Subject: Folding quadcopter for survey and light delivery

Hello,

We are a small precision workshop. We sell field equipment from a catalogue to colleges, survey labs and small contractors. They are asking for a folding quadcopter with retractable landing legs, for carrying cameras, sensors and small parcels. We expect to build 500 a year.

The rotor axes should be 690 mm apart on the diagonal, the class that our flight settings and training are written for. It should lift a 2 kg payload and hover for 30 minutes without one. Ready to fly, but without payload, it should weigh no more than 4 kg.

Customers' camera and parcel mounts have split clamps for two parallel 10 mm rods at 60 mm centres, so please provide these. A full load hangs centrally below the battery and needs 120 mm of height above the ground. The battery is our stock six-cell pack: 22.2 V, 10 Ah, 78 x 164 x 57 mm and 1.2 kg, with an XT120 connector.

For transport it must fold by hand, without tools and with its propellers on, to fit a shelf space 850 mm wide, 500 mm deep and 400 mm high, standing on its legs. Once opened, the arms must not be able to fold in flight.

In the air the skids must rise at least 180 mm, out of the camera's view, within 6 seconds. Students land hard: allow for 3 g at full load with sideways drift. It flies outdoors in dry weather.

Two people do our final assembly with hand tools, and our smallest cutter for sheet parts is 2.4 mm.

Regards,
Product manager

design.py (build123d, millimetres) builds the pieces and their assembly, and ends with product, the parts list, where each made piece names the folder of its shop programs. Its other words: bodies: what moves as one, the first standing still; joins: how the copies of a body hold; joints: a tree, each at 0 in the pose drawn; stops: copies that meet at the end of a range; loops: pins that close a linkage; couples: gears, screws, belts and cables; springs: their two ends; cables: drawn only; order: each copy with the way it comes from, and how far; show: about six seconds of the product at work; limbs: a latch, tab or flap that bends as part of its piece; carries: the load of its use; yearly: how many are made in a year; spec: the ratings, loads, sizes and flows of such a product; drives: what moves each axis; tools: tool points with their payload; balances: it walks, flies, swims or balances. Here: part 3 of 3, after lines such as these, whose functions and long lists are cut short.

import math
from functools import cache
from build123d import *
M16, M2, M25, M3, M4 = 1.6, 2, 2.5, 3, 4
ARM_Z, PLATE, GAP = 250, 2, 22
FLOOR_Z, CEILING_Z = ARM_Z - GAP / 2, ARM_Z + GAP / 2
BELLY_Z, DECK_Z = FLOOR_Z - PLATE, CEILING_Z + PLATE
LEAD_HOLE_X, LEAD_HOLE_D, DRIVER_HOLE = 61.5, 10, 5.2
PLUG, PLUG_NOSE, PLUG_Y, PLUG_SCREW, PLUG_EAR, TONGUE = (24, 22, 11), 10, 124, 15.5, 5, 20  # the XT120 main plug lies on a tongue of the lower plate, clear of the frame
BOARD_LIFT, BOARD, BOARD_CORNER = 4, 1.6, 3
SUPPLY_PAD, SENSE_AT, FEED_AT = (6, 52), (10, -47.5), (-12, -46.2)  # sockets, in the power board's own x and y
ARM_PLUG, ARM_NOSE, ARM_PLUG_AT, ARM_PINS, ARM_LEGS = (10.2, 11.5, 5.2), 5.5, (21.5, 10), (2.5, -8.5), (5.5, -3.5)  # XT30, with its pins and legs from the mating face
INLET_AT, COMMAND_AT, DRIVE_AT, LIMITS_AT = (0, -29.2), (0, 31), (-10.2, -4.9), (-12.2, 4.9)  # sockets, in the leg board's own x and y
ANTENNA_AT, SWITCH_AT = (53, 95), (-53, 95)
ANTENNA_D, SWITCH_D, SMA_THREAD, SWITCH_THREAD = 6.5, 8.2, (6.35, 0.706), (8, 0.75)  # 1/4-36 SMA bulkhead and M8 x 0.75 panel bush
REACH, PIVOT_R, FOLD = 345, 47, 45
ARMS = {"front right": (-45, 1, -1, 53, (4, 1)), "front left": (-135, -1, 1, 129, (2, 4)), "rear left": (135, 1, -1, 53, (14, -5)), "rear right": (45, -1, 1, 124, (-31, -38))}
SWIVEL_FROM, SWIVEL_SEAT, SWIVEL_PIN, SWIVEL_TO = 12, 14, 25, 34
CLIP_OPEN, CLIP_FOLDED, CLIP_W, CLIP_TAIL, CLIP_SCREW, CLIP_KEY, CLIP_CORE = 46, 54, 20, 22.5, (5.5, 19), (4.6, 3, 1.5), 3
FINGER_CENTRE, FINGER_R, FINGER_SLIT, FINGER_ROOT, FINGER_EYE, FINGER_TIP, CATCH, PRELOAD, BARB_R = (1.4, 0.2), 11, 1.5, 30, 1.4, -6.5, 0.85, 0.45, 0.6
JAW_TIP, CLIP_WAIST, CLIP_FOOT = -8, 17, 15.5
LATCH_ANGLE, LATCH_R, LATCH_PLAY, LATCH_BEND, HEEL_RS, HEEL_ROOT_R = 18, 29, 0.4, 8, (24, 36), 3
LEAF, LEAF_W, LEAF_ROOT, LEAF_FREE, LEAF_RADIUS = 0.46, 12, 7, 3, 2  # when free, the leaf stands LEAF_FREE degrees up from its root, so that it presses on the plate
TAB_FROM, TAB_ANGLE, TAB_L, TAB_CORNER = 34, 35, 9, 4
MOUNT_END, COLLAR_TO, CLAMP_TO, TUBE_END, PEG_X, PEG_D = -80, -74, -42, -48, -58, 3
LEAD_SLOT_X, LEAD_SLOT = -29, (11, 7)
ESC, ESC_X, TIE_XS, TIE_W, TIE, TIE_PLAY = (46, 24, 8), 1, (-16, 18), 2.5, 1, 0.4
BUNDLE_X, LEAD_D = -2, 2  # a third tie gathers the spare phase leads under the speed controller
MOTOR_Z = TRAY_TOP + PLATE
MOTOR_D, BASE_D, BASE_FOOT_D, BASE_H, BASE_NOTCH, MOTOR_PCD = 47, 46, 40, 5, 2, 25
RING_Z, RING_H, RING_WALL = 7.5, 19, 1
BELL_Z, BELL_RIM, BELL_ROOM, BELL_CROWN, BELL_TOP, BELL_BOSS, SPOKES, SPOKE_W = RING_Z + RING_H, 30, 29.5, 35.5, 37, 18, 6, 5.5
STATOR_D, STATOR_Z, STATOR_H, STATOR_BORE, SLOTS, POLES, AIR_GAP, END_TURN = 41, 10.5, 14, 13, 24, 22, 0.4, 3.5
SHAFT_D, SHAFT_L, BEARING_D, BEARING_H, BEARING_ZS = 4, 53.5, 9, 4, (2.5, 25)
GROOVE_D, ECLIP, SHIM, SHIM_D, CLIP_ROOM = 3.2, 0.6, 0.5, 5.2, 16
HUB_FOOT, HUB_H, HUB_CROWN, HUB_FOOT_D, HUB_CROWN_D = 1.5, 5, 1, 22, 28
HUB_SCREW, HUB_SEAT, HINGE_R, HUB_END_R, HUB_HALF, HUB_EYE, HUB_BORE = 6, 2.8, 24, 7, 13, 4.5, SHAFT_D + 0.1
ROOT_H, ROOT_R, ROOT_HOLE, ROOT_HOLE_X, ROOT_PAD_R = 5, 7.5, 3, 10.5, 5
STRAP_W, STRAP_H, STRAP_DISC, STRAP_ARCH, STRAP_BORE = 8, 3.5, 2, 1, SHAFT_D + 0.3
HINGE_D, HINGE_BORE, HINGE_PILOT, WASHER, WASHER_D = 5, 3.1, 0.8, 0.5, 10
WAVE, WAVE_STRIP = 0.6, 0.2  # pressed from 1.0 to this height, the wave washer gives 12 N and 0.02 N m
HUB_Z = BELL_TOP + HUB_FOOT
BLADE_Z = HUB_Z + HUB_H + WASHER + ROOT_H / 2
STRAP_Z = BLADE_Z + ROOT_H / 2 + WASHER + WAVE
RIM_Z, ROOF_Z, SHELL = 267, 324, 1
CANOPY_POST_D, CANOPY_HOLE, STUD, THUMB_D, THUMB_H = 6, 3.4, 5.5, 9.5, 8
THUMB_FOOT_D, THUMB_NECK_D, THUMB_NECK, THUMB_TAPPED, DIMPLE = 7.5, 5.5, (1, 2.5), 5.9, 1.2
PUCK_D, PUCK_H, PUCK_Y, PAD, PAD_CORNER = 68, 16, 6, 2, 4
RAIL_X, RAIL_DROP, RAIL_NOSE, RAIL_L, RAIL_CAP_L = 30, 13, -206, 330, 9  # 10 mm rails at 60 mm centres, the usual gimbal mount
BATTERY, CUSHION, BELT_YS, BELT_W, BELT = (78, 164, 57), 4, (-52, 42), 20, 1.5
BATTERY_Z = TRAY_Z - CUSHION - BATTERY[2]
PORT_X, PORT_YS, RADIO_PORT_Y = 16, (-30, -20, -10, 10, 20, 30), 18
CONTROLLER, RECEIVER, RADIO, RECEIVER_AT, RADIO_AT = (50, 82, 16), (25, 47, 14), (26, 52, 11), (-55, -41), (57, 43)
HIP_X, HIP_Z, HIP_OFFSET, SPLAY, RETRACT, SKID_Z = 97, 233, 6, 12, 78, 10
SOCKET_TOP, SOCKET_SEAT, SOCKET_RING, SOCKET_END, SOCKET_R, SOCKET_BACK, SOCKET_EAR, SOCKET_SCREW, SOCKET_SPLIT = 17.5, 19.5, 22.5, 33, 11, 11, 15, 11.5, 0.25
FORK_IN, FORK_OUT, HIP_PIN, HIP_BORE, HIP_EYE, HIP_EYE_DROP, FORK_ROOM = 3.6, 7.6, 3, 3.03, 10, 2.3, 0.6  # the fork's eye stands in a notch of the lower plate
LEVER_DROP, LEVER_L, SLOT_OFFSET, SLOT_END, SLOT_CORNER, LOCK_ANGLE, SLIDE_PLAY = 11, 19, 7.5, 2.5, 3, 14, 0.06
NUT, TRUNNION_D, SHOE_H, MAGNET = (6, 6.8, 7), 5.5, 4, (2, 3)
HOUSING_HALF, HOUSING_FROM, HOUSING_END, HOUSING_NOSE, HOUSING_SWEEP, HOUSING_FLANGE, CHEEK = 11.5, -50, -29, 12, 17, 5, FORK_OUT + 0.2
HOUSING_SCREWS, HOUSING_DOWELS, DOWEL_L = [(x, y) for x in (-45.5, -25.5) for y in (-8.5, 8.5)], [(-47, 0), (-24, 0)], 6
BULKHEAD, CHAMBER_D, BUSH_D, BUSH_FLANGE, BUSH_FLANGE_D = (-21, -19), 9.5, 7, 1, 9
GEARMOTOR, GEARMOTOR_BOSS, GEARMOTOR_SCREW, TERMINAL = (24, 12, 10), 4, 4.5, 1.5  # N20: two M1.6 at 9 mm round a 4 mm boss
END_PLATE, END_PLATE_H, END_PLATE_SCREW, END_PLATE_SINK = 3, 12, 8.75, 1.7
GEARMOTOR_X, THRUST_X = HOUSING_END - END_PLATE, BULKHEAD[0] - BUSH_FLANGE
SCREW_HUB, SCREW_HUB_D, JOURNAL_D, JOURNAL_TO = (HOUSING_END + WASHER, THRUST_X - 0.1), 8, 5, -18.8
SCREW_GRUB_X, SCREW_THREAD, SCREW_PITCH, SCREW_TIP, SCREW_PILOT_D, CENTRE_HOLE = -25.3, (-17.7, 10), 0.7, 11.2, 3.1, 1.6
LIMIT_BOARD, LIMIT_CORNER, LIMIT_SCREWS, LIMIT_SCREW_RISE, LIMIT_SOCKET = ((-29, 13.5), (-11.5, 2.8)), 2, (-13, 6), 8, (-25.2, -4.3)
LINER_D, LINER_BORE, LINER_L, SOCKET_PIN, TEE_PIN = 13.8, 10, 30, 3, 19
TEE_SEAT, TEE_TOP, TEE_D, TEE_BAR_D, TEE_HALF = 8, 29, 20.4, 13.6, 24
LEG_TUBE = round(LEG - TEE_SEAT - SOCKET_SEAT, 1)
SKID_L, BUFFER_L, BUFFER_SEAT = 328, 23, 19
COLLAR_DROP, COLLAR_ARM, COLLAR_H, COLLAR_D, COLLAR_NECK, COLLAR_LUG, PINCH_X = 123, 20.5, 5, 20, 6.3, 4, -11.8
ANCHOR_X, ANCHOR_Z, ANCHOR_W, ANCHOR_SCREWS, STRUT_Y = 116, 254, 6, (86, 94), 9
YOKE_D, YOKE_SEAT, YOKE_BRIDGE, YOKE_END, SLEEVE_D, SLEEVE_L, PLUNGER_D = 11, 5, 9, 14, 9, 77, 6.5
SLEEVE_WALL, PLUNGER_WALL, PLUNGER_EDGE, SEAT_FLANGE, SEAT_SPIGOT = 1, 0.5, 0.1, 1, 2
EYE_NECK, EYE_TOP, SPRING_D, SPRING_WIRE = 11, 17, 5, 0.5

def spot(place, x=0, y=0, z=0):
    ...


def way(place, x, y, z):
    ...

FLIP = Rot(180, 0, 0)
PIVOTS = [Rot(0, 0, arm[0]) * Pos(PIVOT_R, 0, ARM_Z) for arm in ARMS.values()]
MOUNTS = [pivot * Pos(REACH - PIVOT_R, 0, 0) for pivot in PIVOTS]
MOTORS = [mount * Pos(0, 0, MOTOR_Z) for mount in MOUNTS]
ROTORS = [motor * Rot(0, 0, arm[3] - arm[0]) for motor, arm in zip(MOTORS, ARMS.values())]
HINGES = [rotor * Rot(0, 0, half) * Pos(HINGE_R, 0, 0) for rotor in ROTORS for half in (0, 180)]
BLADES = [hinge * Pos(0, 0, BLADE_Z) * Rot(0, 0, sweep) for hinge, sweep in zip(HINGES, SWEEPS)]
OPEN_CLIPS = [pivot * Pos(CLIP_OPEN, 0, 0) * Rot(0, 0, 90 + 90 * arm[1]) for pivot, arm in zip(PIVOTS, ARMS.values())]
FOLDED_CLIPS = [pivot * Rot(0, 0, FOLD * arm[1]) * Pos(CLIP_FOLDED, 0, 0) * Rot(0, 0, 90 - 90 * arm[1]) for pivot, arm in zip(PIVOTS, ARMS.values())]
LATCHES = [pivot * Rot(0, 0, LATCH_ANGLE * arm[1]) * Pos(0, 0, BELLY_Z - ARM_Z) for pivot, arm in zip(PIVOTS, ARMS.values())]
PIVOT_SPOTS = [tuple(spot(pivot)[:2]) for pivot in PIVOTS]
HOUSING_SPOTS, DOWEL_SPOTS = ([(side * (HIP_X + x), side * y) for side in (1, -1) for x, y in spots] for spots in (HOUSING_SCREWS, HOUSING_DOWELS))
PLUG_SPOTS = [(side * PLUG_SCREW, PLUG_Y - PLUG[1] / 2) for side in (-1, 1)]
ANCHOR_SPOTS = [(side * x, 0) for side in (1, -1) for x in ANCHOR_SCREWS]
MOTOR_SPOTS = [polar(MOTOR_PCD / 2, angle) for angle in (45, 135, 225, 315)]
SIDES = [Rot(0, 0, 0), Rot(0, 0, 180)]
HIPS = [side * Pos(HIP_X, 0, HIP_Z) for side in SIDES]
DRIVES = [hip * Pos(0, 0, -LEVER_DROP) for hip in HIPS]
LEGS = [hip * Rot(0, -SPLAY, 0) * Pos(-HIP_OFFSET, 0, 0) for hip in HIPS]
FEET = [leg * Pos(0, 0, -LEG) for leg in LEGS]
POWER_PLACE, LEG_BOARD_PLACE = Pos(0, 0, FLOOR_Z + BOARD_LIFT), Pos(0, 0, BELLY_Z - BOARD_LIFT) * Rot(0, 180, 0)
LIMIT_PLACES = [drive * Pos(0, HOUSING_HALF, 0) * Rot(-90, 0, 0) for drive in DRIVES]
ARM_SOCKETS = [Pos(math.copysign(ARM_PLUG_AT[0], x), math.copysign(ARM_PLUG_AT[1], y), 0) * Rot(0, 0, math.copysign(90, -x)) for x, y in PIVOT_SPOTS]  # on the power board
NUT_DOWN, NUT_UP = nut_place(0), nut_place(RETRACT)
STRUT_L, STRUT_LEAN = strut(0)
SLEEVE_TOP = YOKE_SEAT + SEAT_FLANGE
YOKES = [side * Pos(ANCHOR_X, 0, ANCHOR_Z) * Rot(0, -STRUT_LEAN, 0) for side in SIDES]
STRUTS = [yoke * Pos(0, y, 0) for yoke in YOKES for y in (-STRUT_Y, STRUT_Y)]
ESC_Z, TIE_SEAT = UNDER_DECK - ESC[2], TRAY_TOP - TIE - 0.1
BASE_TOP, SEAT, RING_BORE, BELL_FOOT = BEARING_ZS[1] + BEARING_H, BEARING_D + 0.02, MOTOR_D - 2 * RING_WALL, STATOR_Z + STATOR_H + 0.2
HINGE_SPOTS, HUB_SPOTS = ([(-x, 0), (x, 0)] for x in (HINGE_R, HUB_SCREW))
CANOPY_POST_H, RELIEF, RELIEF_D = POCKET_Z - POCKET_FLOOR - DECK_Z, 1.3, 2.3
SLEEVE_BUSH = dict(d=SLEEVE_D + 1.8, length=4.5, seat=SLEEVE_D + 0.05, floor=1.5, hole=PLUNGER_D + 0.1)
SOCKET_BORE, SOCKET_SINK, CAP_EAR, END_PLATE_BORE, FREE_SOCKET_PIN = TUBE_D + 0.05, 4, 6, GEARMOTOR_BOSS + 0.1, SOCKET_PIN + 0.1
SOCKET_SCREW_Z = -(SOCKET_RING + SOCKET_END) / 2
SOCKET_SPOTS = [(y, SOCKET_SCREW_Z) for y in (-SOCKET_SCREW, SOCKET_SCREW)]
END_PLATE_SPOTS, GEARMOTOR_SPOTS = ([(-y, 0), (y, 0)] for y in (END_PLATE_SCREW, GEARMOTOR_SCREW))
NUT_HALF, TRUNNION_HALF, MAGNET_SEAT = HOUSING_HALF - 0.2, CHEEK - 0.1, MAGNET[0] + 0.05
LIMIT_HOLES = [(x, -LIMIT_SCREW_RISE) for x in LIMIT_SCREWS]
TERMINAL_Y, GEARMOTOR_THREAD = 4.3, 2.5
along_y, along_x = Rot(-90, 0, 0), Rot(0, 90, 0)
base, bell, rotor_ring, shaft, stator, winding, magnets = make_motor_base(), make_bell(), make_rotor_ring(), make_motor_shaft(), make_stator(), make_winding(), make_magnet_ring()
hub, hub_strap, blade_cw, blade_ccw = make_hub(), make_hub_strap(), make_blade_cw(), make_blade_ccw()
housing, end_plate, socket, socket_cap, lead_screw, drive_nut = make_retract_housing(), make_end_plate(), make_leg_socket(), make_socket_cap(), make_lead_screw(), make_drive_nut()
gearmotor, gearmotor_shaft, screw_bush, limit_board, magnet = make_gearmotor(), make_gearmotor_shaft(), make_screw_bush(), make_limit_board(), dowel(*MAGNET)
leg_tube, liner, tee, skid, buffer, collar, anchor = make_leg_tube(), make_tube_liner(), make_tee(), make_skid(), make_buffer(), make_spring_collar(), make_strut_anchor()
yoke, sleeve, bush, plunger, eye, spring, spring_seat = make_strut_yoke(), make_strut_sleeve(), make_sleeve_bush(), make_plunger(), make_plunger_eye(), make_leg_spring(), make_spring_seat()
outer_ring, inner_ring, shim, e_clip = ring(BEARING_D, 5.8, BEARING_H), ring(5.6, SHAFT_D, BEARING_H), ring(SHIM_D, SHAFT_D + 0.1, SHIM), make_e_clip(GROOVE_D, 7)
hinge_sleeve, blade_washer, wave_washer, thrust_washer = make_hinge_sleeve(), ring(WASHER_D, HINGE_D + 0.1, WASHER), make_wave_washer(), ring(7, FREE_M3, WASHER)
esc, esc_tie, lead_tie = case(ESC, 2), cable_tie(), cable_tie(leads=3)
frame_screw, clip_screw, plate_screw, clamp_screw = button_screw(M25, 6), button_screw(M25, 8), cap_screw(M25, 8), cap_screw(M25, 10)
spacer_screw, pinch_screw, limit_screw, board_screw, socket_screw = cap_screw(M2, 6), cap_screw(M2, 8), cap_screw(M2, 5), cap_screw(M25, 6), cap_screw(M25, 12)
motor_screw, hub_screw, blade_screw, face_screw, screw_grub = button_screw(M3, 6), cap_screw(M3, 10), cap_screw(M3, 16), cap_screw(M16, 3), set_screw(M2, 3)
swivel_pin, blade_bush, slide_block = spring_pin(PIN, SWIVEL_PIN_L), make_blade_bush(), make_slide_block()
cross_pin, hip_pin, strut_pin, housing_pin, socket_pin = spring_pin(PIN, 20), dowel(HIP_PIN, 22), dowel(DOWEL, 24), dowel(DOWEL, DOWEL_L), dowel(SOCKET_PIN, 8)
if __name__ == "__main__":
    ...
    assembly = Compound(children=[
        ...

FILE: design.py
        *[place * Pos(BUNDLE_X, 0, ESC_Z) * lead_tie for place in MOUNTS],  # Bundle tie
        *[place * base for place in MOTORS],  # Motor base
        *[place * Pos(*at, -PLATE) * FLIP * motor_screw for place in MOTORS for at in MOTOR_SPOTS],  # Motor screw
        *[place * Pos(0, 0, STATOR_Z) * stator for place in MOTORS],  # Stator
        *[place * Pos(0, 0, STATOR_Z) * winding for place in MOTORS],  # Winding
        *[place * Pos(0, 0, z) * outer_ring for place in MOTORS for z in BEARING_ZS],  # Bearing outer ring
        *[place * Pos(0, 0, z) * inner_ring for place in ROTORS for z in BEARING_ZS],  # Bearing inner ring
        *[place * shaft for place in ROTORS],  # Motor shaft
        *[place * Pos(0, 0, BEARING_ZS[0] - SHIM - ECLIP) * e_clip for place in ROTORS],  # Shaft clip
        *[place * Pos(0, 0, z) * shim for place in ROTORS for z in (BEARING_ZS[0] - SHIM, BASE_TOP)],  # Shaft shim
        *[place * bell for place in ROTORS],  # Bell
        *[place * Pos(0, 0, RING_Z) * rotor_ring for place in ROTORS],  # Rotor ring
        *[place * Pos(0, 0, STATOR_Z) * magnets for place in ROTORS],  # Magnet ring
        *[place * Pos(0, 0, HUB_Z) * hub for place in ROTORS[0::2]],  # Red hub
        *[place * Pos(0, 0, HUB_Z) * hub for place in ROTORS[1::2]],  # Black hub
        *[place * Pos(*at, HUB_Z + HUB_SEAT) * hub_screw for place in ROTORS for at in HUB_SPOTS],  # Hub screw
        *[place * Pos(0, 0, STRAP_Z) * hub_strap for place in ROTORS[0::2]],  # Red hub strap
        *[place * Pos(0, 0, STRAP_Z) * hub_strap for place in ROTORS[1::2]],  # Black hub strap
        *[place * Pos(0, 0, HUB_Z + HUB_H - HINGE_PILOT) * hinge_sleeve for place in HINGES],  # Hinge sleeve
        *[place * Pos(0, 0, z) * blade_washer for z in (HUB_Z + HUB_H, BLADE_Z + ROOT_H / 2) for place in HINGES],  # Blade washer
        *[place * Pos(0, 0, STRAP_Z - WAVE) * wave_washer for place in HINGES],  # Wave washer
        *[place * Pos(0, 0, STRAP_Z + STRAP_H) * blade_screw for place in HINGES],  # Blade screw
        *[place * blade_cw for place in BLADES[0:2] + BLADES[4:6]],  # Blade CW
        *[place * blade_ccw for place in BLADES[2:4] + BLADES[6:8]],  # Blade CCW
        *[place * blade_bush for place in BLADES],  # Blade bush
        *[place * housing for place in HIPS],  # Retract housing
        *[Pos(*at, FLOOR_Z) * frame_screw for at in HOUSING_SPOTS],  # Housing screw
        *[Pos(*at, FLOOR_Z - DOWEL_L) * housing_pin for at in DOWEL_SPOTS],  # Housing pin
        *[place * Pos(GEARMOTOR_X, 0, 0) * gearmotor for place in DRIVES],  # Gearmotor
        *[place * Pos(GEARMOTOR_X, 0, 0) * gearmotor_shaft for place in DRIVES],  # Gearmotor shaft
        *[place * Pos(GEARMOTOR_X, 0, 0) * end_plate for place in DRIVES],  # End plate
        *[place * Pos(HOUSING_END - END_PLATE_SINK, *at) * along_x * face_screw for place in DRIVES for at in GEARMOTOR_SPOTS],  # Face screw
        *[place * Pos(GEARMOTOR_X, *at) * Rot(0, -90, 0) * pinch_screw for place in DRIVES for at in END_PLATE_SPOTS],  # End screw
        *[place * Pos(HOUSING_END, 0, 0) * along_x * thrust_washer for place in DRIVES],  # Thrust washer
        *[place * Pos(THRUST_X, 0, 0) * along_x * screw_bush for place in DRIVES],  # Screw bush
        *[place * lead_screw for place in DRIVES],  # Lead screw
        *[place * Pos(SCREW_GRUB_X, 0, SCREW_HUB_D / 2) * screw_grub for place in DRIVES],  # Hub set screw
        *[place * Pos(NUT_DOWN, 0, 0) * drive_nut for place in DRIVES],  # Drive nut
        *[place * Pos(NUT_DOWN, side * (FORK_IN + FORK_OUT) / 2, 0) * Rot(0, -LOCK_ANGLE, 0) * slide_block for place in DRIVES for side in (-1, 1)],  # Slide block
        *[place * Pos(NUT_DOWN, NUT_HALF - MAGNET[1], 0) * along_y * magnet for place in DRIVES],  # Nut magnet
        *[place * limit_board for place in LIMIT_PLACES],  # Limit board
        *[place * Pos(*at, BOARD) * limit_screw for place in LIMIT_PLACES for at in LIMIT_HOLES],  # Limit screw
        *[place * Pos(0, -11, 0) * along_y * hip_pin for place in HIPS],  # Hip pin
        *[place * socket for place in LEGS],  # Leg socket
        *[place * socket_cap for place in LEGS],  # Socket cap
        *[place * Pos(SOCKET_BACK - SOCKET_SINK, *at) * along_x * socket_screw for place in LEGS for at in SOCKET_SPOTS],  # Socket screw
        *[place * Pos(SOCKET_BACK - 8, 0, SOCKET_SCREW_Z) * along_x * socket_pin for place in LEGS],  # Socket pin
        *[place * Pos(0, 0, TEE_SEAT) * leg_tube for place in FEET],  # Leg tube
        *[place * Pos(0, 0, TEE_SEAT + LEG_TUBE - LINER_L) * liner for place in FEET],  # Tube liner
        *[place * tee for place in FEET],  # Tee
        *[place * cross_pin for leg, foot in zip(LEGS, FEET) for place in (foot * Pos(-10, 0, TEE_PIN) * along_x, leg * Pos(0, -10, -COLLAR_DROP) * along_y)],  # Leg pin
        *[place * Pos(0, -SKID_L / 2, 0) * along_y * skid for place in FEET],  # Skid
        *[place * side * Pos(0, BUFFER_SEAT - BUFFER_L - SKID_L / 2, 0) * along_y * buffer for place in FEET for side in SIDES],  # Buffer
        *[place * Pos(0, 0, -COLLAR_DROP) * collar for place in LEGS],  # Spring collar
        *[place * Pos(PINCH_X, -COLLAR_LUG, -COLLAR_DROP) * Rot(90, 0, 0) * pinch_screw for place in LEGS],  # Pinch screw
        *[side * Pos(ANCHOR_X, 0, ANCHOR_Z) * anchor for side in SIDES],  # Strut anchor
        *[Pos(*at, DECK_Z) * frame_screw for at in ANCHOR_SPOTS],  # Anchor screw
        *[place * Pos(0, -12, 0) * along_y * strut_pin for place in YOKES],  # Anchor pin
        *[place * yoke for place in YOKES],  # Strut yoke
        *[place * Pos(0, 0, -SLEEVE_TOP - SLEEVE_L) * sleeve for place in STRUTS],  # Strut sleeve
        *[place * Pos(0, 0, -SLEEVE_TOP - SLEEVE_L - SLEEVE_BUSH["floor"]) * bush for place in STRUTS],  # Sleeve bush
        *[place * Pos(0, 0, -SLEEVE_TOP) * FLIP * spring_seat for place in STRUTS],  # Spring seat
        *[place * Pos(0, 0, EYE_NECK - STRUT_L) * plunger for place in STRUTS],  # Plunger
        *[place * Pos(0, 0, -STRUT_L) * eye for place in STRUTS],  # Plunger eye
        *[place * Pos(0, 0, EYE_TOP - STRUT_L) * spring for place in STRUTS],  # Leg spring
        *[place * Pos(0, -12, -STRUT_L) * along_y * strut_pin for place in YOKES],  # Collar pin
    ])


# Product
RED, BLACK, CARBON, PLUG_YELLOW = "#b3162b plastic", "#1b1b1d plastic", "#2b2e33 plastic", "#d9b41f plastic"
RED_ANODISED, BLACK_ANODISED, SCREW_BLACK = "#b3162b anodised aluminium", "#18181a anodised aluminium", "blackened steel"
LAMINATE, NYLON, ALLOY = "phenolic laminate", "PA6-GF30", "aluminium 6061-T6"


def made(folder, material, finish, **more):
    return {"folder": folder, "material": material, "finish": finish, **more}


def bought(name, finish=SCREW_BLACK, **more):
    return {"bought": name, "finish": finish, **more}


def thread(male, d, pitch, start, end):
    return [{"male": male, "d": d, "pitch": pitch, "from": start, "to": end}]


def forming_screw(head, length):
    return bought(f"thread-forming screw for plastics 2.5 x {length}, {head} head, hexagon socket", material="steel", grams=0.4, threads=thread(True, M25, -1, [0, 0, 0], [0, 0, -length]))


def motor_part(finish, material, grams, **more):
    return bought("brushless outrunner motor 4114, 320 rpm/V, 22.2 V, 25 A, balanced, with three leads", finish, material=material, grams=grams, **more)


def tapped_holes(d, pitch, ends):
    return [hole for start, end in ends for hole in thread(False, d, pitch, start, end)]


GEARMOTOR_NAME = "DC gear motor N20, 12 V 50:1, 450 rpm at 0.02 N m, 0.8 A stalled"
STRAP_NAME = "hook-and-loop battery strap 20 x 330 with steel buckle"
pieces = {
    "Lower plate": made("lower_plate", LAMINATE, BLACK), "Top plate": made("top_plate", LAMINATE, BLACK),
    "Spacer": made("spacer", ALLOY, "aluminium"), "Pivot post": made("pivot_post", "stainless steel 303", "stainless steel"),
    "Red clip": made("arm_clip", NYLON, RED), "Black clip": made("arm_clip", NYLON, BLACK),
    "Latch leaf": made("latch_leaf", "stainless spring steel 301", "stainless steel", flexible=True), "Latch bolt": made("latch_bolt", ALLOY, BLACK_ANODISED),
    "Latch stop": made("latch_stop", ALLOY, BLACK_ANODISED),
    "Canopy": made("canopy", "ABS", "#3a414b plastic"),
    "Canopy post": made("canopy_post", ALLOY, "aluminium", threads=thread(True, M3, 0.5, [0, 0, CANOPY_POST_H + RELIEF], [0, 0, CANOPY_POST_H + STUD])),
    "Thumb nut": made("thumb_nut", ALLOY, "#e4e6ea anodised aluminium", threads=thread(False, M3, 0.5, [0, 0, 0], [0, 0, THUMB_TAPPED])),
    "Puck pad": made("puck_pad", "foam", BLACK), "Controller pad": made("controller_pad", "foam", BLACK), "Battery pad": made("battery_pad", "foam", BLACK),
    "Power board": made("power_board", "FR4", BLACK), "Leg board": made("leg_board", "FR4", BLACK), "Limit board": made("limit_board", "FR4", BLACK),
    "Hanger": made("hanger", ALLOY, BLACK_ANODISED), "Rail": made("rail", LAMINATE, CARBON), "Rail cap": made("rail_cap", "PA6", BLACK), "Battery tray": made("battery_tray", LAMINATE, CARBON),
    "Red swivel": made("swivel_socket", NYLON, RED), "Black swivel": made("swivel_socket", NYLON, BLACK), "Arm tube": made("arm_tube", LAMINATE, CARBON),
    "Red mount": made("motor_mount", NYLON, RED), "Black mount": made("motor_mount", NYLON, BLACK),
    "Red mount cap": made("mount_cap", NYLON, RED), "Black mount cap": made("mount_cap", NYLON, BLACK), "Motor plate": made("motor_plate", LAMINATE, BLACK),
    "Red hub": made("hub", ALLOY, RED_ANODISED), "Black hub": made("hub", ALLOY, BLACK_ANODISED),
    "Red hub strap": made("hub_strap", ALLOY, RED_ANODISED), "Black hub strap": made("hub_strap", ALLOY, BLACK_ANODISED),
    "Blade CW": made("blade_cw", NYLON, "#6d747d plastic"), "Blade CCW": made("blade_ccw", NYLON, "#6d747d plastic"), "Hinge sleeve": made("hinge_sleeve", "stainless steel 303", "stainless steel"),
    "Blade bush": made("blade_bush", "brass C360", "brass"),
    "Retract housing": made("retract_housing", ALLOY, BLACK_ANODISED), "Leg socket": made("leg_socket", ALLOY, RED_ANODISED), "Socket cap": made("socket_cap", ALLOY, RED_ANODISED),
    "Lead screw": made("lead_screw", "stainless steel 303", "stainless steel", threads=thread(True, M4, SCREW_PITCH, [SCREW_THREAD[0], 0, 0], [SCREW_THREAD[1], 0, 0])),
    "Drive nut": made("drive_nut", "brass C360", "brass", threads=thread(False, M4, SCREW_PITCH, [-NUT[0] / 2, 0, 0], [NUT[0] / 2, 0, 0])),
    "Slide block": made("slide_block", "acetal (POM)", "#e4e0d6 plastic"),
    "End plate": made("end_plate", ALLOY, BLACK_ANODISED), "Tube liner": made("tube_liner", ALLOY, "aluminium"), "Spring seat": made("spring_seat", ALLOY, "aluminium"),
    "Leg tube": made("leg_tube", "carbon fibre", CARBON), "Tee": made("tee", NYLON, BLACK), "Skid": made("skid", "carbon fibre", CARBON), "Buffer": made("buffer", "rubber EPDM", "black rubber"),
    "Spring collar": made("spring_collar", ALLOY, BLACK_ANODISED), "Strut anchor": made("strut_anchor", ALLOY, BLACK_ANODISED), "Strut yoke": made("strut_yoke", ALLOY, BLACK_ANODISED),
    "Strut sleeve": made("strut_sleeve", ALLOY, BLACK_ANODISED), "Sleeve bush": made("sleeve_bush", "PA6", BLACK), "Plunger": made("plunger", "stainless steel 304", "stainless steel"),
    "Plunger eye": made("plunger_eye", ALLOY, BLACK_ANODISED), "Leg spring": made("leg_spring", "stainless steel 304", "stainless steel"),
    "Motor base": motor_part(BLACK_ANODISED, "aluminium", 20, threads=tapped_holes(M3, 0.5, (([*at, 0], [*at, BASE_H]) for at in MOTOR_SPOTS))),
    "Bell": motor_part(BLACK_ANODISED, "aluminium", 12, threads=tapped_holes(M3, 0.5, (([*at, BELL_TOP], [*at, BELL_ROOM]) for at in HUB_SPOTS))),
    "Stator": motor_part("steel", "steel", 50), "Winding": motor_part("copper", "copper", 30), "Magnet ring": motor_part("nickel", "steel", 19), "Rotor ring": motor_part("#18181a paint", "steel", 21),
    "Motor shaft": motor_part("nickel", "steel", 5), "Bearing outer ring": motor_part("steel", "steel", 0.7), "Bearing inner ring": motor_part("steel", "steel", 0.3),
    "Shaft shim": motor_part("brass", "brass", 0.03), "Shaft clip": motor_part(SCREW_BLACK, "steel", 0.1),
    "Screw bush": bought("sintered bronze flanged bush 5 x 7 x 3, flange 9 x 1", "bronze", material="bronze", grams=0.6), "Thrust washer": bought("NYLON M3", BLACK),
    "Gearmotor": bought(GEARMOTOR_NAME, "steel", material="steel", grams=9, threads=tapped_holes(M16, 0.35, (([0, *at], [-GEARMOTOR_THREAD, *at]) for at in GEARMOTOR_SPOTS))),
    "Gearmotor shaft": bought(GEARMOTOR_NAME, "steel", material="steel", grams=1), "Nut magnet": bought("magnet NdFeB N42, 2 x 3", "nickel", material="steel", grams=0.07),
    "Speed controller": bought("brushless speed controller 40 A, 6S, sleeved", "#55575a plastic", material="plastic", grams=30),
    "Flight controller": bought("flight controller 5 V 1.5 W, with gyroscopes, accelerometers and barometer", BLACK, material="plastic", grams=40),
    "Receiver": bought("radio receiver 2.4 GHz, 5 V 0.3 W", BLACK, material="plastic", grams=15),
    "Telemetry radio": bought("telemetry radio 868 MHz, 5 V 1 W", BLACK, material="plastic", grams=22),
    "Antenna": bought("right-angled whip antenna 868 MHz on an SMA bulkhead socket", BLACK, material="plastic", grams=9, threads=thread(True, *SMA_THREAD, [0, 0, 0], [0, 0, -PLATE - 3])),
    "Antenna nut": bought("SMA bulkhead nut 1/4-36", "brass", material="brass", grams=0.4, threads=thread(False, *SMA_THREAD, [0, 0, 0], [0, 0, 2])),

    "Safety switch": bought("safety switch, lit push button 8 mm, 3.3 V", BLACK, material="plastic", grams=3, threads=thread(True, *SWITCH_THREAD, [0, 0, -PLATE], [0, 0, 6])),
    "Switch nut": bought("panel nut M8 x 0.75", "nickel", material="brass", grams=0.6, threads=thread(False, *SWITCH_THREAD, [0, 0, 0], [0, 0, 2])),
    "Positioning puck": bought("GNSS receiver with compass, 5 V 0.3 W", "#e4e6ea plastic", material="plastic", grams=36),
    "Battery": bought("lithium-ion battery pack 6S 22.2 V 10 Ah 150 A, with protection and thermistor", "#d9b41f plastic", material="plastic", grams=1200),
    "Supply plug": bought("XT120 panel plug, male, 60 A, 120 A peak", PLUG_YELLOW, material="plastic", grams=11,
                          threads=tapped_holes(M25, 0.45, (([x, PLUG[1] / 2, 0], [x, PLUG[1] / 2, PLUG_EAR]) for x, _ in PLUG_SPOTS))),
    "Battery plug": bought("XT120 socket, female, 60 A, 120 A peak", PLUG_YELLOW, material="plastic", grams=10),
    "Arm socket": bought("XT30PW socket, female, 15 A, 30 A peak", PLUG_YELLOW, material="plastic", grams=1.5), "Arm plug": bought("XT30U plug, male, 15 A, 30 A peak", PLUG_YELLOW, material="plastic", grams=1),
    "Cable tie": bought("cable tie 2.5 x 100", BLACK, material="PA6", grams=0.2), "Bundle tie": bought("cable tie 2.5 x 100, natural", "#e4e0d6 plastic", material="PA6", grams=0.2),
    "Battery strap": bought(STRAP_NAME, BLACK, material="fabric", grams=7), "Strap buckle": bought(STRAP_NAME, "steel", material="steel", grams=4),
    "Grommet": bought("rubber grommet 9.6 x 14 x 6", "black rubber", material="rubber", grams=1), "Lead grommet": bought("rubber grommet 7 x 10 x 2", "black rubber", material="rubber", grams=0.4),
    "Board spacer": bought("broaching standoff M2.5 x 4 with knurled shank", "steel", material="steel", grams=0.7, threads=thread(False, M25, 0.45, [0, 0, -1.5], [0, 0, BOARD_LIFT])),
    "Blade washer": bought("nylon shim washer 5.1 x 10 x 0.5", BLACK, material="PA6", grams=0.03),
    "Wave washer": bought("light wave spring washer 5.3 x 9.9 x 0.2, one wave, 1.0 high when free, 30 N/mm", "stainless steel", material="stainless spring steel 301", grams=0.09),
    "Accessory nut": bought("broaching nut KF2-M3 with knurled shank", "steel", material="steel", grams=0.3, threads=thread(False, M3, 0.5, [0, 0, -1.5], [0, 0, 1.5])),
    "Clip screw": forming_screw("button", 8), "Plate screw": forming_screw("cap", 8), "Clamp screw": forming_screw("cap", 10),
    **{name: bought("ISO7380 M2.5x6") for name in ("Pivot screw", "Post screw", "Hanger screw", "Housing screw", "Anchor screw", "Tongue screw", "Stop screw")},
    "Spacer screw": bought("ISO4762 M2x6"), "Pinch screw": bought("ISO4762 M2x8"), "End screw": bought("ISO4762 M2x8"), "Limit screw": bought("ISO4762 M2x5"), "Face screw": bought("ISO4762 M1.6x3"),
    "Board screw": bought("ISO4762 M2.5x6"), "Socket screw": bought("ISO4762 M2.5x12"), "Hub set screw": bought("ISO4026 M2x3"), "Latch screw": bought("ISO4762 M2x4 with locking patch"),
    "Motor screw": bought("ISO7380 M3x6"), "Hub screw": bought("ISO4762 M3x10"), "Blade screw": bought("ISO4762 M3x16 with locking patch"),
    "Swivel pin": bought("slotted spring pin ISO 8752 2 x 4", material="steel", grams=0.06), "Leg pin": bought("slotted spring pin ISO 8752 2 x 20", material="steel", grams=0.3),
    **{name: bought(f"ISO2338 {size}", "stainless steel") for name, size in (("Anchor pin", "2.5x24"), ("Collar pin", "2.5x24"), ("Housing pin", "2.5x6"), ("Socket pin", "3x8"))},
    "Hip pin": bought("hardened dowel pin ISO 8734 3 m6 x 22", "stainless steel", material="stainless steel", grams=1.2),
}

UP, DOWN = [0, 0, 1], [0, 0, -1]
BLADE_FOLD, FINGER_BEND, FINGER_BACK = 113.5, 4.2, FINGER_CENTRE[0] + FINGER_R
bodies, joins, joints, stops, loops, couples, limbs, springs, drives, arm_steps, propeller_steps, leg_steps, strut_steps = {"frame": ["Lower plate-1"]}, [], [], [], [], [], [], [], [], [], [], [], []


def copies(name, k, each=1, skip=0):
    return [f"{name}-{skip + each * k + n + 1}" for n in range(each)]


def first(name, count, skip=0):
    return copies(name, 0, count, skip)


def put(names, direction=None, travel=30, **more):
    return {"put": [names] if isinstance(names, str) else names, **({"from": direction, "travel": travel} if direction else {}), **more}


for k, (arm, (azimuth, fold, spin, rest, sweeps)) in enumerate(ARMS.items()):
    n, pivot, rotor = k + 1, PIVOTS[k], ROTORS[k]
    swivel, mount, cap, clip = (f"{('Red', 'Black')[k // 2]} {name}-{k % 2 + 1}" for name in ("swivel", "mount", "mount cap", "clip"))
    hub, strap = (f"{('Red', 'Black')[k % 2]} {name}-{k // 2 + 1}" for name in ("hub", "hub strap"))
    blades, blade_bushes, parking_clip = copies("Blade CCW" if spin > 0 else "Blade CW", k // 2, 2), copies("Blade bush", k, 2), f"Black clip-{k + 3}"
    arm_tube, esc, stator, magnets = (f"{name}-{n}" for name in ("Arm tube", "Speed controller", "Stator", "Magnet ring"))
    swivel_pins = copies("Swivel pin", k, 2)
    motor_stands = [f"Motor base-{n}", stator, f"Winding-{n}", *copies("Bearing outer ring", k, 2)]
    motor_turns = [f"Bell-{n}", f"Motor shaft-{n}", f"Shaft clip-{n}", *copies("Shaft shim", k, 2), f"Rotor ring-{n}", magnets, *copies("Bearing inner ring", k, 2)]
    ties, sleeves, waves, washers = [*copies("Cable tie", k, 2), f"Bundle tie-{n}"], copies("Hinge sleeve", k, 2), copies("Wave washer", k, 2), [copies("Blade washer", k, 2, skip) for skip in (0, 8)]
    bodies[f"{arm} arm"] = [swivel, *swivel_pins, arm_tube, mount, cap, *copies("Clamp screw", k, 4), f"Motor plate-{n}", *copies("Plate screw", k, 4), esc, *ties,
                            *motor_stands, *copies("Motor screw", k, 4)]
    bodies[f"{arm} rotor"] = [*motor_turns, hub, strap, *copies("Hub screw", k, 2), *copies("Blade screw", k, 2), *sleeves, *waves, *washers[0], *washers[1]]
    joins += [[arm_tube, swivel, "glue"], *([pin, swivel, "press"] for pin in swivel_pins), [arm_tube, mount, "clamp"], [arm_tube, cap, "clamp"], *([tie, held, "tie"] for tie in ties for held in (esc, mount)),
              [f"Arm socket-{n}", "Power board-1", "solder"], [f"Arm plug-{n}", f"Arm socket-{n}", "press"]]
    fingers = [f"{arm} clip finger", f"{arm} parking finger"]
    limbs += [{"name": finger, "of": of, "box": [[-CLIP_W, JAW_TIP, -GAP / 2], [CLIP_W, FINGER_BACK + FINGER_SLIT / 2, 0]], "range": [0, FINGER_BEND],
               "at": spot(place, 0, FINGER_BACK), "axis": way(place, 1, 0, 0)} for finger, of, place in zip(fingers, (clip, parking_clip), (OPEN_CLIPS[k], FOLDED_CLIPS[k]))]
    limbs += [{"name": f"{arm} latch", "of": f"Latch leaf-{n}", "box": [[LEAF_ROOT, -LEAF_W, -TAB_L], [TAB_FROM + 2 * TAB_L, LEAF_W, LEAF]], "range": [0, LATCH_BEND],
               "at": spot(LATCHES[k], LEAF_ROOT, 0, -LEAF / 2), "axis": way(LATCHES[k], 0, 1, 0), "with": [f"Latch bolt-{n}", f"Latch screw-{n}"]}]
    joints += [{"name": f"{arm} fold", "type": "hinge", "on": "frame", "moves": f"{arm} arm", "at": spot(pivot), "axis": [0, 0, fold], "range": [0, FOLD], "holds_by": [f"Latch bolt-{n}", swivel],
                "after": {f"{arm} rotor": spin * (azimuth - rest) % 180, **dict.fromkeys(fingers, FINGER_BEND), f"{arm} latch": LATCH_BEND}},
               {"name": f"{arm} rotor", "type": "hinge", "on": f"{arm} arm", "moves": f"{arm} rotor", "at": spot(rotor), "axis": [0, 0, spin]}]
    stops += [{"joint": f"{arm} fold", "at": 0, "between": [arm_tube, clip]}, {"joint": f"{arm} fold", "at": FOLD, "between": [arm_tube, parking_clip]}]
    drives += [{"joint": f"{arm} rotor", "by": [stator, magnets], "rated": 0.45, "peak": 0.7, "speed": 6500 * 6, "brake": False}]
    for i, sweep in enumerate(sweeps):
        bodies[f"{arm} blade {i + 1}"] = [blades[i], blade_bushes[i]]
        joins += [[blades[i], blade_bushes[i], "overmould"]]
        joints += [{"name": f"{arm} blade {i + 1}", "type": "hinge", "on": f"{arm} rotor", "moves": f"{arm} blade {i + 1}", "at": spot(BLADES[2 * k + i]), "axis": UP,
                    "range": [-BLADE_FOLD - sweep, BLADE_FOLD - sweep], "holds_by": [washers[1][i], blades[i]]}]
    inward = way(pivot, -1, 0, 0)
    arm_steps += [
        {"group": f"motor {n}", "steps": [put(motor_stands + motor_turns), put(f"Motor plate-{n}", DOWN, 10), put(copies("Motor screw", k, 4), DOWN, 10)]},
        {"group": f"arm {n}", "steps": [put(arm_tube), put(swivel, inward), put(swivel_pins[0], UP), put(swivel_pins[1], DOWN), put(mount, DOWN), put(cap, UP), put(copies("Clamp screw", k, 4), UP),
                                        put(esc, DOWN), put(ties, in_place="tied"), put(f"@motor {n}", UP), put(copies("Plate screw", k, 4), UP, 45), put(clip, way(OPEN_CLIPS[k], 0, 1, 0))]},
        put(f"@arm {n}", UP), put(copies("Clip screw", k, 2), DOWN)]
    propeller_steps += [{"group": moulding, "steps": [put(insert), put(moulding, UP)]} for moulding, insert in zip(blades, blade_bushes)]
    propeller_steps += [put(hub, UP), put(copies("Hub screw", k, 2), UP), put(sleeves, UP), put(washers[0], UP), *(put(f"@{moulding}", UP) for moulding in blades),
                        put(washers[1], UP), put(waves, UP), put(strap, UP), put(copies("Blade screw", k, 2), UP)]

for k, leg in enumerate(("right", "left")):
    n, hip = k + 1, HIPS[k]
    housing, socket, cap, leg_tube, tee, skid, collar, yoke, nut, lead_screw, gearmotor, output = (f"{name}-{n}" for name in (
        "Retract housing", "Leg socket", "Socket cap", "Leg tube", "Tee", "Skid", "Spring collar", "Strut yoke", "Drive nut", "Lead screw", "Gearmotor", "Gearmotor shaft"))
    sleeves, bushes, seats, plungers, eyes, leg_springs, buffers, leg_pins, dowels, blocks = (copies(name, k, 2) for name in (
        "Strut sleeve", "Sleeve bush", "Spring seat", "Plunger", "Plunger eye", "Leg spring", "Buffer", "Leg pin", "Housing pin", "Slide block"))
    outward, inward, aft, fore = way(hip, 1, 0, 0), way(hip, -1, 0, 0), way(hip, 0, 1, 0), way(hip, 0, -1, 0)
    leg_up, leg_down, leg_out, leg_in, strut_up, strut_down = way(LEGS[k], 0, 0, 1), way(LEGS[k], 0, 0, -1), way(LEGS[k], 1, 0, 0), way(LEGS[k], -1, 0, 0), way(YOKES[k], 0, 0, 1), way(YOKES[k], 0, 0, -1)
    slot = way(hip * Rot(0, -LOCK_ANGLE, 0), -1, 0, 0)
    bodies |= {f"{leg} leg": [socket, cap, *copies("Socket screw", k, 2), f"Socket pin-{n}", leg_tube, f"Tube liner-{n}", *leg_pins, tee, skid, *buffers, collar, f"Pinch screw-{n}"],
               f"{leg} nut": [nut, f"Nut magnet-{n}"], f"{leg} lead screw": [lead_screw, output, f"Hub set screw-{n}"],
               f"{leg} strut": [yoke, *sleeves, *bushes, *seats, *leg_springs], f"{leg} plungers": [*plungers, *eyes, f"Collar pin-{n}"]}
    joins += [[leg_tube, socket, "clamp"], [leg_tube, cap, "clamp"], [leg_tube, collar, "clamp"], [leg_tube, tee, "glue"], [f"Tube liner-{n}", leg_tube, "glue"], [skid, tee, "glue"], [f"Nut magnet-{n}", nut, "glue"],
              *([buffer, skid, "press"] for buffer in buffers), [leg_pins[0], tee, "press"], [leg_pins[1], collar, "press"], [f"Socket pin-{n}", socket, "press"],
              *([part, housing, "press"] for part in (f"Hip pin-{n}", f"Screw bush-{n}", *dowels)), [f"Anchor pin-{n}", f"Strut anchor-{n}", "press"]]
    for sleeve, bush, plunger, eye, spring, y in zip(sleeves, bushes, plungers, eyes, leg_springs, (-STRUT_Y, STRUT_Y)):
        joins += [[sleeve, yoke, "glue"], [bush, sleeve, "glue"], [eye, plunger, "glue"], [f"Collar pin-{n}", eye, "press"]]
        springs += [{"copy": spring, "from": [f"{leg} plungers", spot(YOKES[k], 0, y, EYE_TOP - STRUT_L)], "to": [f"{leg} strut", spot(YOKES[k], 0, y, -SLEEVE_TOP - SEAT_SPIGOT)]}]
    joints += [{"name": f"{leg} leg", "type": "hinge", "on": "frame", "moves": f"{leg} leg", "at": spot(hip), "axis": fore, "range": [0, RETRACT], "lifted": True},
               {"name": f"{leg} nut", "type": "slide", "on": "frame", "moves": f"{leg} nut", "at": spot(DRIVES[k], NUT_DOWN), "axis": outward},
               {"name": f"{leg} lead screw", "type": "hinge", "on": "frame", "moves": f"{leg} lead screw", "at": spot(DRIVES[k], BULKHEAD[0]), "axis": outward},
               {"name": f"{leg} strut", "type": "hinge", "on": "frame", "moves": f"{leg} strut", "at": spot(YOKES[k]), "axis": fore},
               {"name": f"{leg} plungers", "type": "slide", "on": f"{leg} strut", "moves": f"{leg} plungers", "at": spot(YOKES[k], 0, 0, -SLEEVE_TOP - SLEEVE_L), "axis": strut_up}]
    for i, side in enumerate((-1, 1)):
        name, centre = f"{leg} block {i + 1}", spot(DRIVES[k], NUT_DOWN, side * (FORK_IN + FORK_OUT) / 2)
        bodies[name] = [blocks[i]]
        joints += [{"name": name, "type": "slide", "on": f"{leg} leg", "moves": name, "at": centre, "axis": slot}]
        loops += [{"between": [name, f"{leg} nut"], "at": centre, "axis": fore}]
    loops += [{"between": [f"{leg} leg", f"{leg} plungers"], "at": spot(YOKES[k], 0, 0, -STRUT_L), "axis": fore}]
    couples += [{"follows": f"{leg} lead screw", "drive": f"{leg} nut", "ratio": -360 / SCREW_PITCH, "between": [lead_screw, nut]}]
    # At the shortest lever, greased (friction 0.12 at thread, hub, shoes and blocks), with 0.02 N m and at the 0.45 A limit. The screw locks itself, and a stroke takes 4 s.
    drives += [{"joint": f"{leg} leg", "by": [gearmotor, output], "rated": 0.19, "peak": 0.42, "speed": 19, "brake": False}]
    leg_steps += [
        {"group": f"fork {n}", "steps": [put(nut), put(f"Nut magnet-{n}", aft, 10), put(blocks[0], fore, 15), put(blocks[1], aft, 15), put(socket, [-v for v in slot])]},
        {"group": f"drive {n}", "steps": [put([gearmotor, output]), put(f"End plate-{n}", outward), put(copies("Face screw", k, 2), outward), put(f"Thrust washer-{n}", outward), put(lead_screw, outward), put(f"Hub set screw-{n}", UP)]},
        {"group": f"retract {n}", "steps": [put(housing), put(dowels, UP), put(f"Screw bush-{n}", inward), put(f"@drive {n}", inward, 65), put(copies("End screw", k, 2), inward),
                                            put(f"@fork {n}", outward), put(f"Hip pin-{n}", fore)]},
        put(f"@retract {n}", DOWN), put(copies("Housing screw", k, 4), UP)]
    strut_steps += [
        put(f"Limit board-{n}", aft, 15), put(copies("Limit screw", k, 2), aft, 15),
        {"group": f"leg {n}", "steps": [put(tee), put(skid, fore, 200), put(buffers[0], fore), put(buffers[1], aft), put(leg_tube, leg_up), put(leg_pins[0], leg_out), put(f"Tube liner-{n}", leg_up, 35),
                                        put(collar, leg_up, 120), put(leg_pins[1], fore), put(f"Pinch screw-{n}", fore)]},
        put(f"@leg {n}", leg_down), put(f"Socket pin-{n}", leg_out), put(cap, leg_in, 15), put(copies("Socket screw", k, 2), leg_out),
        *(group for i in (0, 1) for group in (
            {"group": f"sleeve {n}.{i}", "steps": [put(sleeves[i]), put(bushes[i], strut_down, 10)]},
            {"group": f"plunger {n}.{i}", "steps": [put(eyes[i]), put(leg_springs[i], strut_up, 10), put(plungers[i], strut_up, 135), put(f"@sleeve {n}.{i}", strut_up, 90), put(seats[i], strut_up, 10)]})),
        {"group": f"strut {n}", "steps": [put(yoke), *(put(f"@plunger {n}.{i}", strut_down) for i in (0, 1))]},
        put(f"@strut {n}", way(YOKES[k], 1, 0, 0)), put(f"Anchor pin-{n}", fore), put(f"Collar pin-{n}", fore)]

# The pads are self-adhesive, and the receiver and the radio sit on double-sided tape
joins += [["Puck pad-1", "Canopy-1", "glue"], ["Positioning puck-1", "Puck pad-1", "glue"], ["Controller pad-1", "Top plate-1", "glue"], ["Flight controller-1", "Controller pad-1", "glue"],
          ["Battery pad-1", "Battery tray-1", "glue"], ["Receiver-1", "Top plate-1", "glue"], ["Telemetry radio-1", "Top plate-1", "glue"]]
joins += [["Battery plug-1", "Supply plug-1", "press"]]  # like the arms' plugs, held by its sprung contacts and pulled by hand
joins += [["Accessory nut-1", "Battery tray-1", "press"], *([standoff, "Lower plate-1", "press"] for standoff in first("Board spacer", 8)), *([grommet, "Top plate-1", "press"] for grommet in first("Lead grommet", 2)),
          *([strap, held, "tie"] for strap in first("Battery strap", 2) for held in ("Battery-1", "Battery tray-1")),
          *([f"Grommet-{n + 1}", held, "press"] for n in range(8) for held in (f"Rail-{n // 2 % 2 + 1}", f"Hanger-{n + 1}")), *([f"Rail cap-{n + 1}", f"Rail-{n % 2 + 1}", "glue"] for n in range(4))]
FORE, AFT = [0, -1, 0], [0, 1, 0]
order = [
    put("Lower plate-1"), put(first("Board spacer", 4), UP), put(first("Board spacer", 4, 4), DOWN), put("Leg board-1", DOWN), put(first("Board screw", 4, 4), DOWN),
    {"group": "power board", "steps": [put("Power board-1"), put(first("Arm socket", 4), UP, 10)]},
    put("@power board", UP), put(first("Board screw", 4), UP), put("Supply plug-1", UP), put(first("Tongue screw", 2), DOWN),
    *({"group": f"latch {n}", "steps": [put(f"Latch bolt-{n}"), put(f"Latch leaf-{n}", DOWN, 10), put(f"Latch screw-{n}", DOWN, 10)]} for n in range(1, 5)),
    *(put(f"@latch {n}", DOWN, 10) for n in range(1, 5)),
    put(first("Pivot post", 4) + first("Spacer", 3), UP), put(first("Pivot screw", 4) + first("Spacer screw", 3), DOWN),
    put(first("Latch stop", 4), DOWN), put(first("Stop screw", 4), UP),
    put("Antenna-1", UP), put("Antenna nut-1", DOWN), put("Safety switch-1", DOWN), put("Switch nut-1", UP),
    *arm_steps,
    *(put(f"Arm plug-{k + 1}", way(socket, 0, 1, 0), 8) for k, socket in enumerate(ARM_SOCKETS)),
    put(first("Black clip", 4, 2), UP), put(first("Clip screw", 8, 8), DOWN),
    *leg_steps,
    *({"group": f"hanger {n}", "steps": [put(f"Hanger-{n}"), put(f"Grommet-{n}", FORE, 12)]} for n in range(1, 9)),
    {"group": "rails", "steps": [put("Battery tray-1"), put("Accessory nut-1", UP), *(put(f"@hanger {n}", UP) for n in range(5, 9)), put(first("Hanger screw", 8, 8), DOWN), put(first("Rail", 2), FORE, 200),
                                 *(put(f"@hanger {n}", (AFT, FORE)[n % 2], 130) for n in range(1, 5)), put(first("Rail cap", 2), FORE), put(first("Rail cap", 2, 2), AFT),
                                 put("Battery pad-1", DOWN)]},
    put("@rails", DOWN), put(first("Hanger screw", 8), UP),
    {"group": "deck", "steps": [put("Top plate-1"), put(first("Lead grommet", 2), UP, 10), put(first("Canopy post", 4), UP), put(first("Post screw", 4), DOWN), put(first("Strut anchor", 2), DOWN), put(first("Anchor screw", 4), UP)]},
    put("@deck", UP), put(first("Clip screw", 16, 16) + first("Pivot screw", 4, 4) + first("Spacer screw", 3, 3), UP),
    *strut_steps,
    put(["Controller pad-1", "Receiver-1", "Telemetry radio-1"], UP), put("Flight controller-1", UP),
    put("Canopy-1", UP, 60), put(first("Thumb nut", 4), UP, 50), put("Puck pad-1", UP), put("Positioning puck-1", UP),
    *propeller_steps,
    put("Battery-1", DOWN), put(first("Battery strap", 2), in_place="wound"), put("Strap buckle-1", [1, 0, 0], 10), put("Strap buckle-2", DOWN, 10), put("Battery plug-1", AFT),
]

# Electrics
# 22.2 V, 19 A in hover and 96 A at the motors' peak: battery (150 A), XT120 plug (the main switch), 10 AWG pair, power board with its shunt.
#   From there an XT30 plug and a 16 AWG pair (23.5 A at 0.7 N m) run through each arm to a 40 A speed controller, and three phase leads go on to the motor.
#   A fused 24 AWG pair (0.6 A) feeds the leg board through the outer ways of a three-way JST PH plug, which is too wide for the gear motors' two-way sockets.
# 12 V, 1 A: step-down converter on the leg board, and a bridge for each gear motor that limits its current to 0.45 A. A four-wire lead brings each
#   limit board 5 V and reads its two Hall switches, which end the stroke.
# 5 V, 3 A: step-down converter on the power board, straight six-wire lead with the current and voltage readings, Pixhawk-standard power port of the flight controller.
#   The controller feeds and reads the positioning puck, the receiver, the telemetry radio and the safety switch, each by its own lead,
#   and sends pulses to the four speed controllers and the leg board. The safety switch and the transmitter's switch stop these pulses.
# The motors have no brakes or encoders.
HERE, POWER_TOP, PORT_Z = Pos(0, 0, 0), FLOOR_Z + BOARD_LIFT + BOARD, DECK_Z + PAD + CONTROLLER[2] - 4
SOCKET_Z, MOUTH = BOARD + 2.4, 4.4  # a side-entry socket's mouth, above its board and ahead of its place
RED_WIRE, BLACK_WIRE = "#b3162b rubber", "black rubber"


def run(body, place, *points):
    """Points (x, y, z) of a cable on one body, each followed by its direction where that is set."""
    return [(body, Vector(spot(place, *p[:3])), Vector(way(place, *p[3:])) if p[3:] else None) for p in points]


def cable(d, finish, *runs):
    points = [point for stretch in runs for point in stretch]
    chords = [(b[1] - a[1]).normalized() for a, b in zip(points, points[1:])]
    ways = [(given or before + after).normalized() for (_, _, given), before, after in zip(points, chords[:1] + chords, chords + chords[-1:])]
    return {"d": d, "finish": finish, "through": [[body, list(at), [round(v, 3) for v in heading]] for (body, at, _), heading in zip(points, ways)]}


def fixed(*points):
    return run("frame", HERE, *points)


def port(side, y):
    return fixed((side * PORT_X, y, PORT_Z, 0, 0, -1))


cables = []
for k, (arm, (azimuth, fold, *_)) in enumerate(ARMS.items()):
    body, (sx, sy) = f"{arm} arm", (math.copysign(1, v) for v in PIVOT_SPOTS[k])
    esc_in, esc_out, esc_z = ESC_X - ESC[0] / 2, ESC_X + ESC[0] / 2, ESC_Z + ESC[2] / 2

    def through_arm(y, z, y_end):
        return (run(body, MOUNTS[k], (esc_in, y_end, esc_z, -1, 0, 0), (CLAMP_TO + 2, y_end, esc_z, -1, 0, 0), (TUBE_END - 40, y, z, -1, 0, 0))
                + run(body, PIVOTS[k], (SWIVEL_TO + 10, y, z, -1, 0, 0), (SWIVEL_FROM + 1, y, z, -1, 0, 0), (2, fold * 9.5, z, -1, fold, 0)))

    for pin, z, y_end, colour in ((1, 0.5, -3.6, RED_WIRE), (-1, -2.8, 3.6, BLACK_WIRE)):  # folding slackens these loops
        cables += [cable(2.6, colour, through_arm(4 * fold, z, y_end * fold), run("frame", POWER_PLACE * ARM_SOCKETS[k], (pin * ARM_PINS[0], ARM_PLUG[1], BOARD + ARM_PLUG[2] / 2, 0, -1, 0)))]
    cables += [cable(1.6, BLACK_WIRE, through_arm(3 * fold, 4, 0),
                     fixed((sx * 50, sy * 11, 253), (sx * (LEAD_HOLE_X + 1), sy * 1.4, CEILING_Z + 1, 0, 0, 1), (sx * 50, sy * 4, 284), (sx * 27, sy * 8, 292, -sx, sy * 0.3, 0)), port(sx, sy * 10))]
    for lane in (-1, 0, 1):
        side_by_side = lane * (LEAD_D + 0.1)
        cables += [cable(LEAD_D, BLACK_WIRE, run(body, MOUNTS[k], (-19, side_by_side, MOTOR_Z + 4, -1, 0, 0), (LEAD_SLOT_X, side_by_side, MOTOR_Z - 3, -0.3, 0, -1), (-35, lane * 4.5, -9),
                                                 (-37, lane * 10, -18 + abs(lane), 0.3, lane * 0.5, -1 + abs(lane) * 0.5), (-24, lane * 11, -20, 1, 0, 0.25), (BUNDLE_X, side_by_side, ESC_Z - LEAD_D / 2, 1, 0, 0),
                                                 (31, lane * 7, -16, 1, 0, 0), (38, lane * 6, -9.7, 0, 0, 1), (31, lane * 5, esc_z, -1, 0, 0), (esc_out, lane * 5, esc_z, -1, 0, 0)))]
plug_z = FLOOR_Z + PLUG[2] / 2
for side, colour in ((1, RED_WIRE), (-1, BLACK_WIRE)):
    x = side * SUPPLY_PAD[0]
    cables += [cable(5, colour, fixed((x, BATTERY[1] / 2, 180, 0, 1, 0), (x, 140, 184), (x, 175, 218, 0, 0, 1), (x, PLUG_Y + PLUG[1], plug_z, 0, -1, 0))),
               cable(5, colour, fixed((x, PLUG_Y - PLUG[1], plug_z, 0, -1, 0), (x, 70, 254, 0, -1, 0), (x, SUPPLY_PAD[1], POWER_TOP, 0, -0.4, -1)))]
for side, drive, limits in zip(SIDES, DRIVES, LIMIT_PLACES):
    sockets, back = LEG_BOARD_PLACE * side, GEARMOTOR_X - GEARMOTOR[0] - TERMINAL / 2
    cables += [cable(1.3, core, run("frame", drive, (back, lane * TERMINAL_Y, 0.8, 0, 0, 1)), run("frame", side, (RAIL_X, DRIVE_AT[1] + 2 * lane, 232, -1, 0, 0)),
                     run("frame", sockets, (DRIVE_AT[0] - MOUTH, DRIVE_AT[1] + lane, SOCKET_Z, 1, 0, 0))) for lane, core in ((-1, BLACK_WIRE), (1, RED_WIRE))]
    cables += [cable(2, BLACK_WIRE, run("frame", limits, (LIMIT_SOCKET[0] - 2.5, LIMIT_SOCKET[1], SOCKET_Z, -1, 0, 0)), run("frame", side, (52, 13, 228.5), (RAIL_X + 8, LIMITS_AT[1] + 1, 232.5, -1, -0.2, 0)),
                     run("frame", sockets, (LIMITS_AT[0] - 2.5, LIMITS_AT[1], SOCKET_Z, 1, 0, 0)))]
cables += [
    cable(2, BLACK_WIRE, fixed((*SENSE_AT, POWER_TOP + 4, 0, 0, 1), (10, -53, 266, 0, 0, 1), (14, -39, 291, 0, 1, 0)), port(1, -30)),
    *(cable(1.3, core, run("frame", POWER_PLACE, (FEED_AT[0] + lane, FEED_AT[1] - MOUTH, SOCKET_Z, 0, -1, 0)), fixed((-6, -62 - lane, 238, 0, 0, -1)),
            run("frame", LEG_BOARD_PLACE, (INLET_AT[0] + lane, INLET_AT[1] - MOUTH - 12, SOCKET_Z, 0, 1, 0), (INLET_AT[0] + 2 * lane, INLET_AT[1] - MOUTH, SOCKET_Z, 0, 1, 0)))
      for lane, core in ((-1, RED_WIRE), (1, BLACK_WIRE))),
    cable(1.6, BLACK_WIRE, run("frame", LEG_BOARD_PLACE, (COMMAND_AT[0], COMMAND_AT[1] + 2.5, SOCKET_Z, 0, 1, 0)), fixed((8, 56, 230), (14, 64, 243, 0, 0, 1), (14, 56, 270, 0, -0.2, 1), (15, 39, 291, 0, -1, 0)), port(1, 30)),
    *(cable(2, BLACK_WIRE, fixed((x, y - side * RADIO_PORT_Y, DECK_Z + unit[2] - 4, 0, 0, 1), (side * 44, side * 20, 294, -side, 0, 0.2), (side * 28, side * 20, 295, -side, 0, -0.2)), port(side, side * 20))
      for side, unit, (x, y) in ((-1, RECEIVER, RECEIVER_AT), (1, RADIO, RADIO_AT))),
    cable(1.8, BLACK_WIRE, fixed((RADIO_AT[0], RADIO_AT[1] + RADIO[1] / 2, DECK_Z + 5, 0, 1, 0), (48, 75, 270, -1, 0, 0), (29, 61, 271), (17, 57, 262), (19, 67, 252), (30, 84, 247),
                                 (ANTENNA_AT[0] - 4.5, ANTENNA_AT[1], FLOOR_Z + 4, 1, 0, 0))),
    cable(1.6, BLACK_WIRE, fixed((*SWITCH_AT, FLOOR_Z + 8, 0, 0, 1), (-44, 91, 255, 1, -0.4, 0), (-22, 74, 254), (-14, 58, DECK_Z), (-14, 40, 291, 0, -1, 0)), port(-1, 30)),
    cable(3.6, BLACK_WIRE, fixed((0, PUCK_Y - PUCK_D / 2 + 2, ROOF_Z + PAD + 6.5, 0, -1, 0), (-12, -44, 325), (-33, -43, 318), (-54, -29, 316), (-69, -10, 322, -0.7, 0.7, 0), (-87, 6, 311), (-106, 22, 287), (-119, 36, 272),
                                 (-116, 52, 265, 0.6, 0.8, -0.05), (-98, 60, 265, 1, 0, 0), (-68, 55, 267), (-44, 40, 284), (-28, 25, 295, 0.8, -0.5, 0)), port(-1, 20)),
]

rotors = lambda turns: {f"{arm} rotor": 360 * turns for arm in ARMS}
legs = lambda angle: {"right leg": angle, "left leg": angle}
spread = {f"{arm} blade {i + 1}": -sweep for arm, values in ARMS.items() for i, sweep in enumerate(values[4])}
product = {
    "name": "Folding carbon quadcopter with retractable legs",
    "yearly": 500,
    "pieces": pieces,
    "bodies": bodies,
    "joins": joins,
    "joints": joints,
    "stops": stops,
    "loops": loops,
    "couples": couples,
    "limbs": limbs,
    "springs": springs,
    "drives": drives,
    "cables": cables,
    "order": order,
    "balances": True,
    "tools": [{"on": "Rail-1", "at": [0, 0, BATTERY_Z - 40], "payload_kg": 2}],  # the full load hangs under the battery, from the free lengths of rail ahead of and behind the frame
    "carries": [{"on": first("Rail", 2), "newtons": 20}],
    "show": [{"move": rotors(1) | spread, "seconds": 1}, {"move": rotors(5) | legs(RETRACT), "seconds": 2, "steady": True}, {"move": rotors(7), "seconds": 1, "steady": True},
             {"move": rotors(11) | legs(0), "seconds": 2, "steady": True}],
    "spec": {"grams": 3500, "volts": 22.2, "watts": 427, "run_hours": 0.5,
             "loads": [{"on": "Motor plate-1", "newtons": 28, "way": UP}, {"on": "Top plate-1", "newtons": 30, "way": DOWN}]},
}
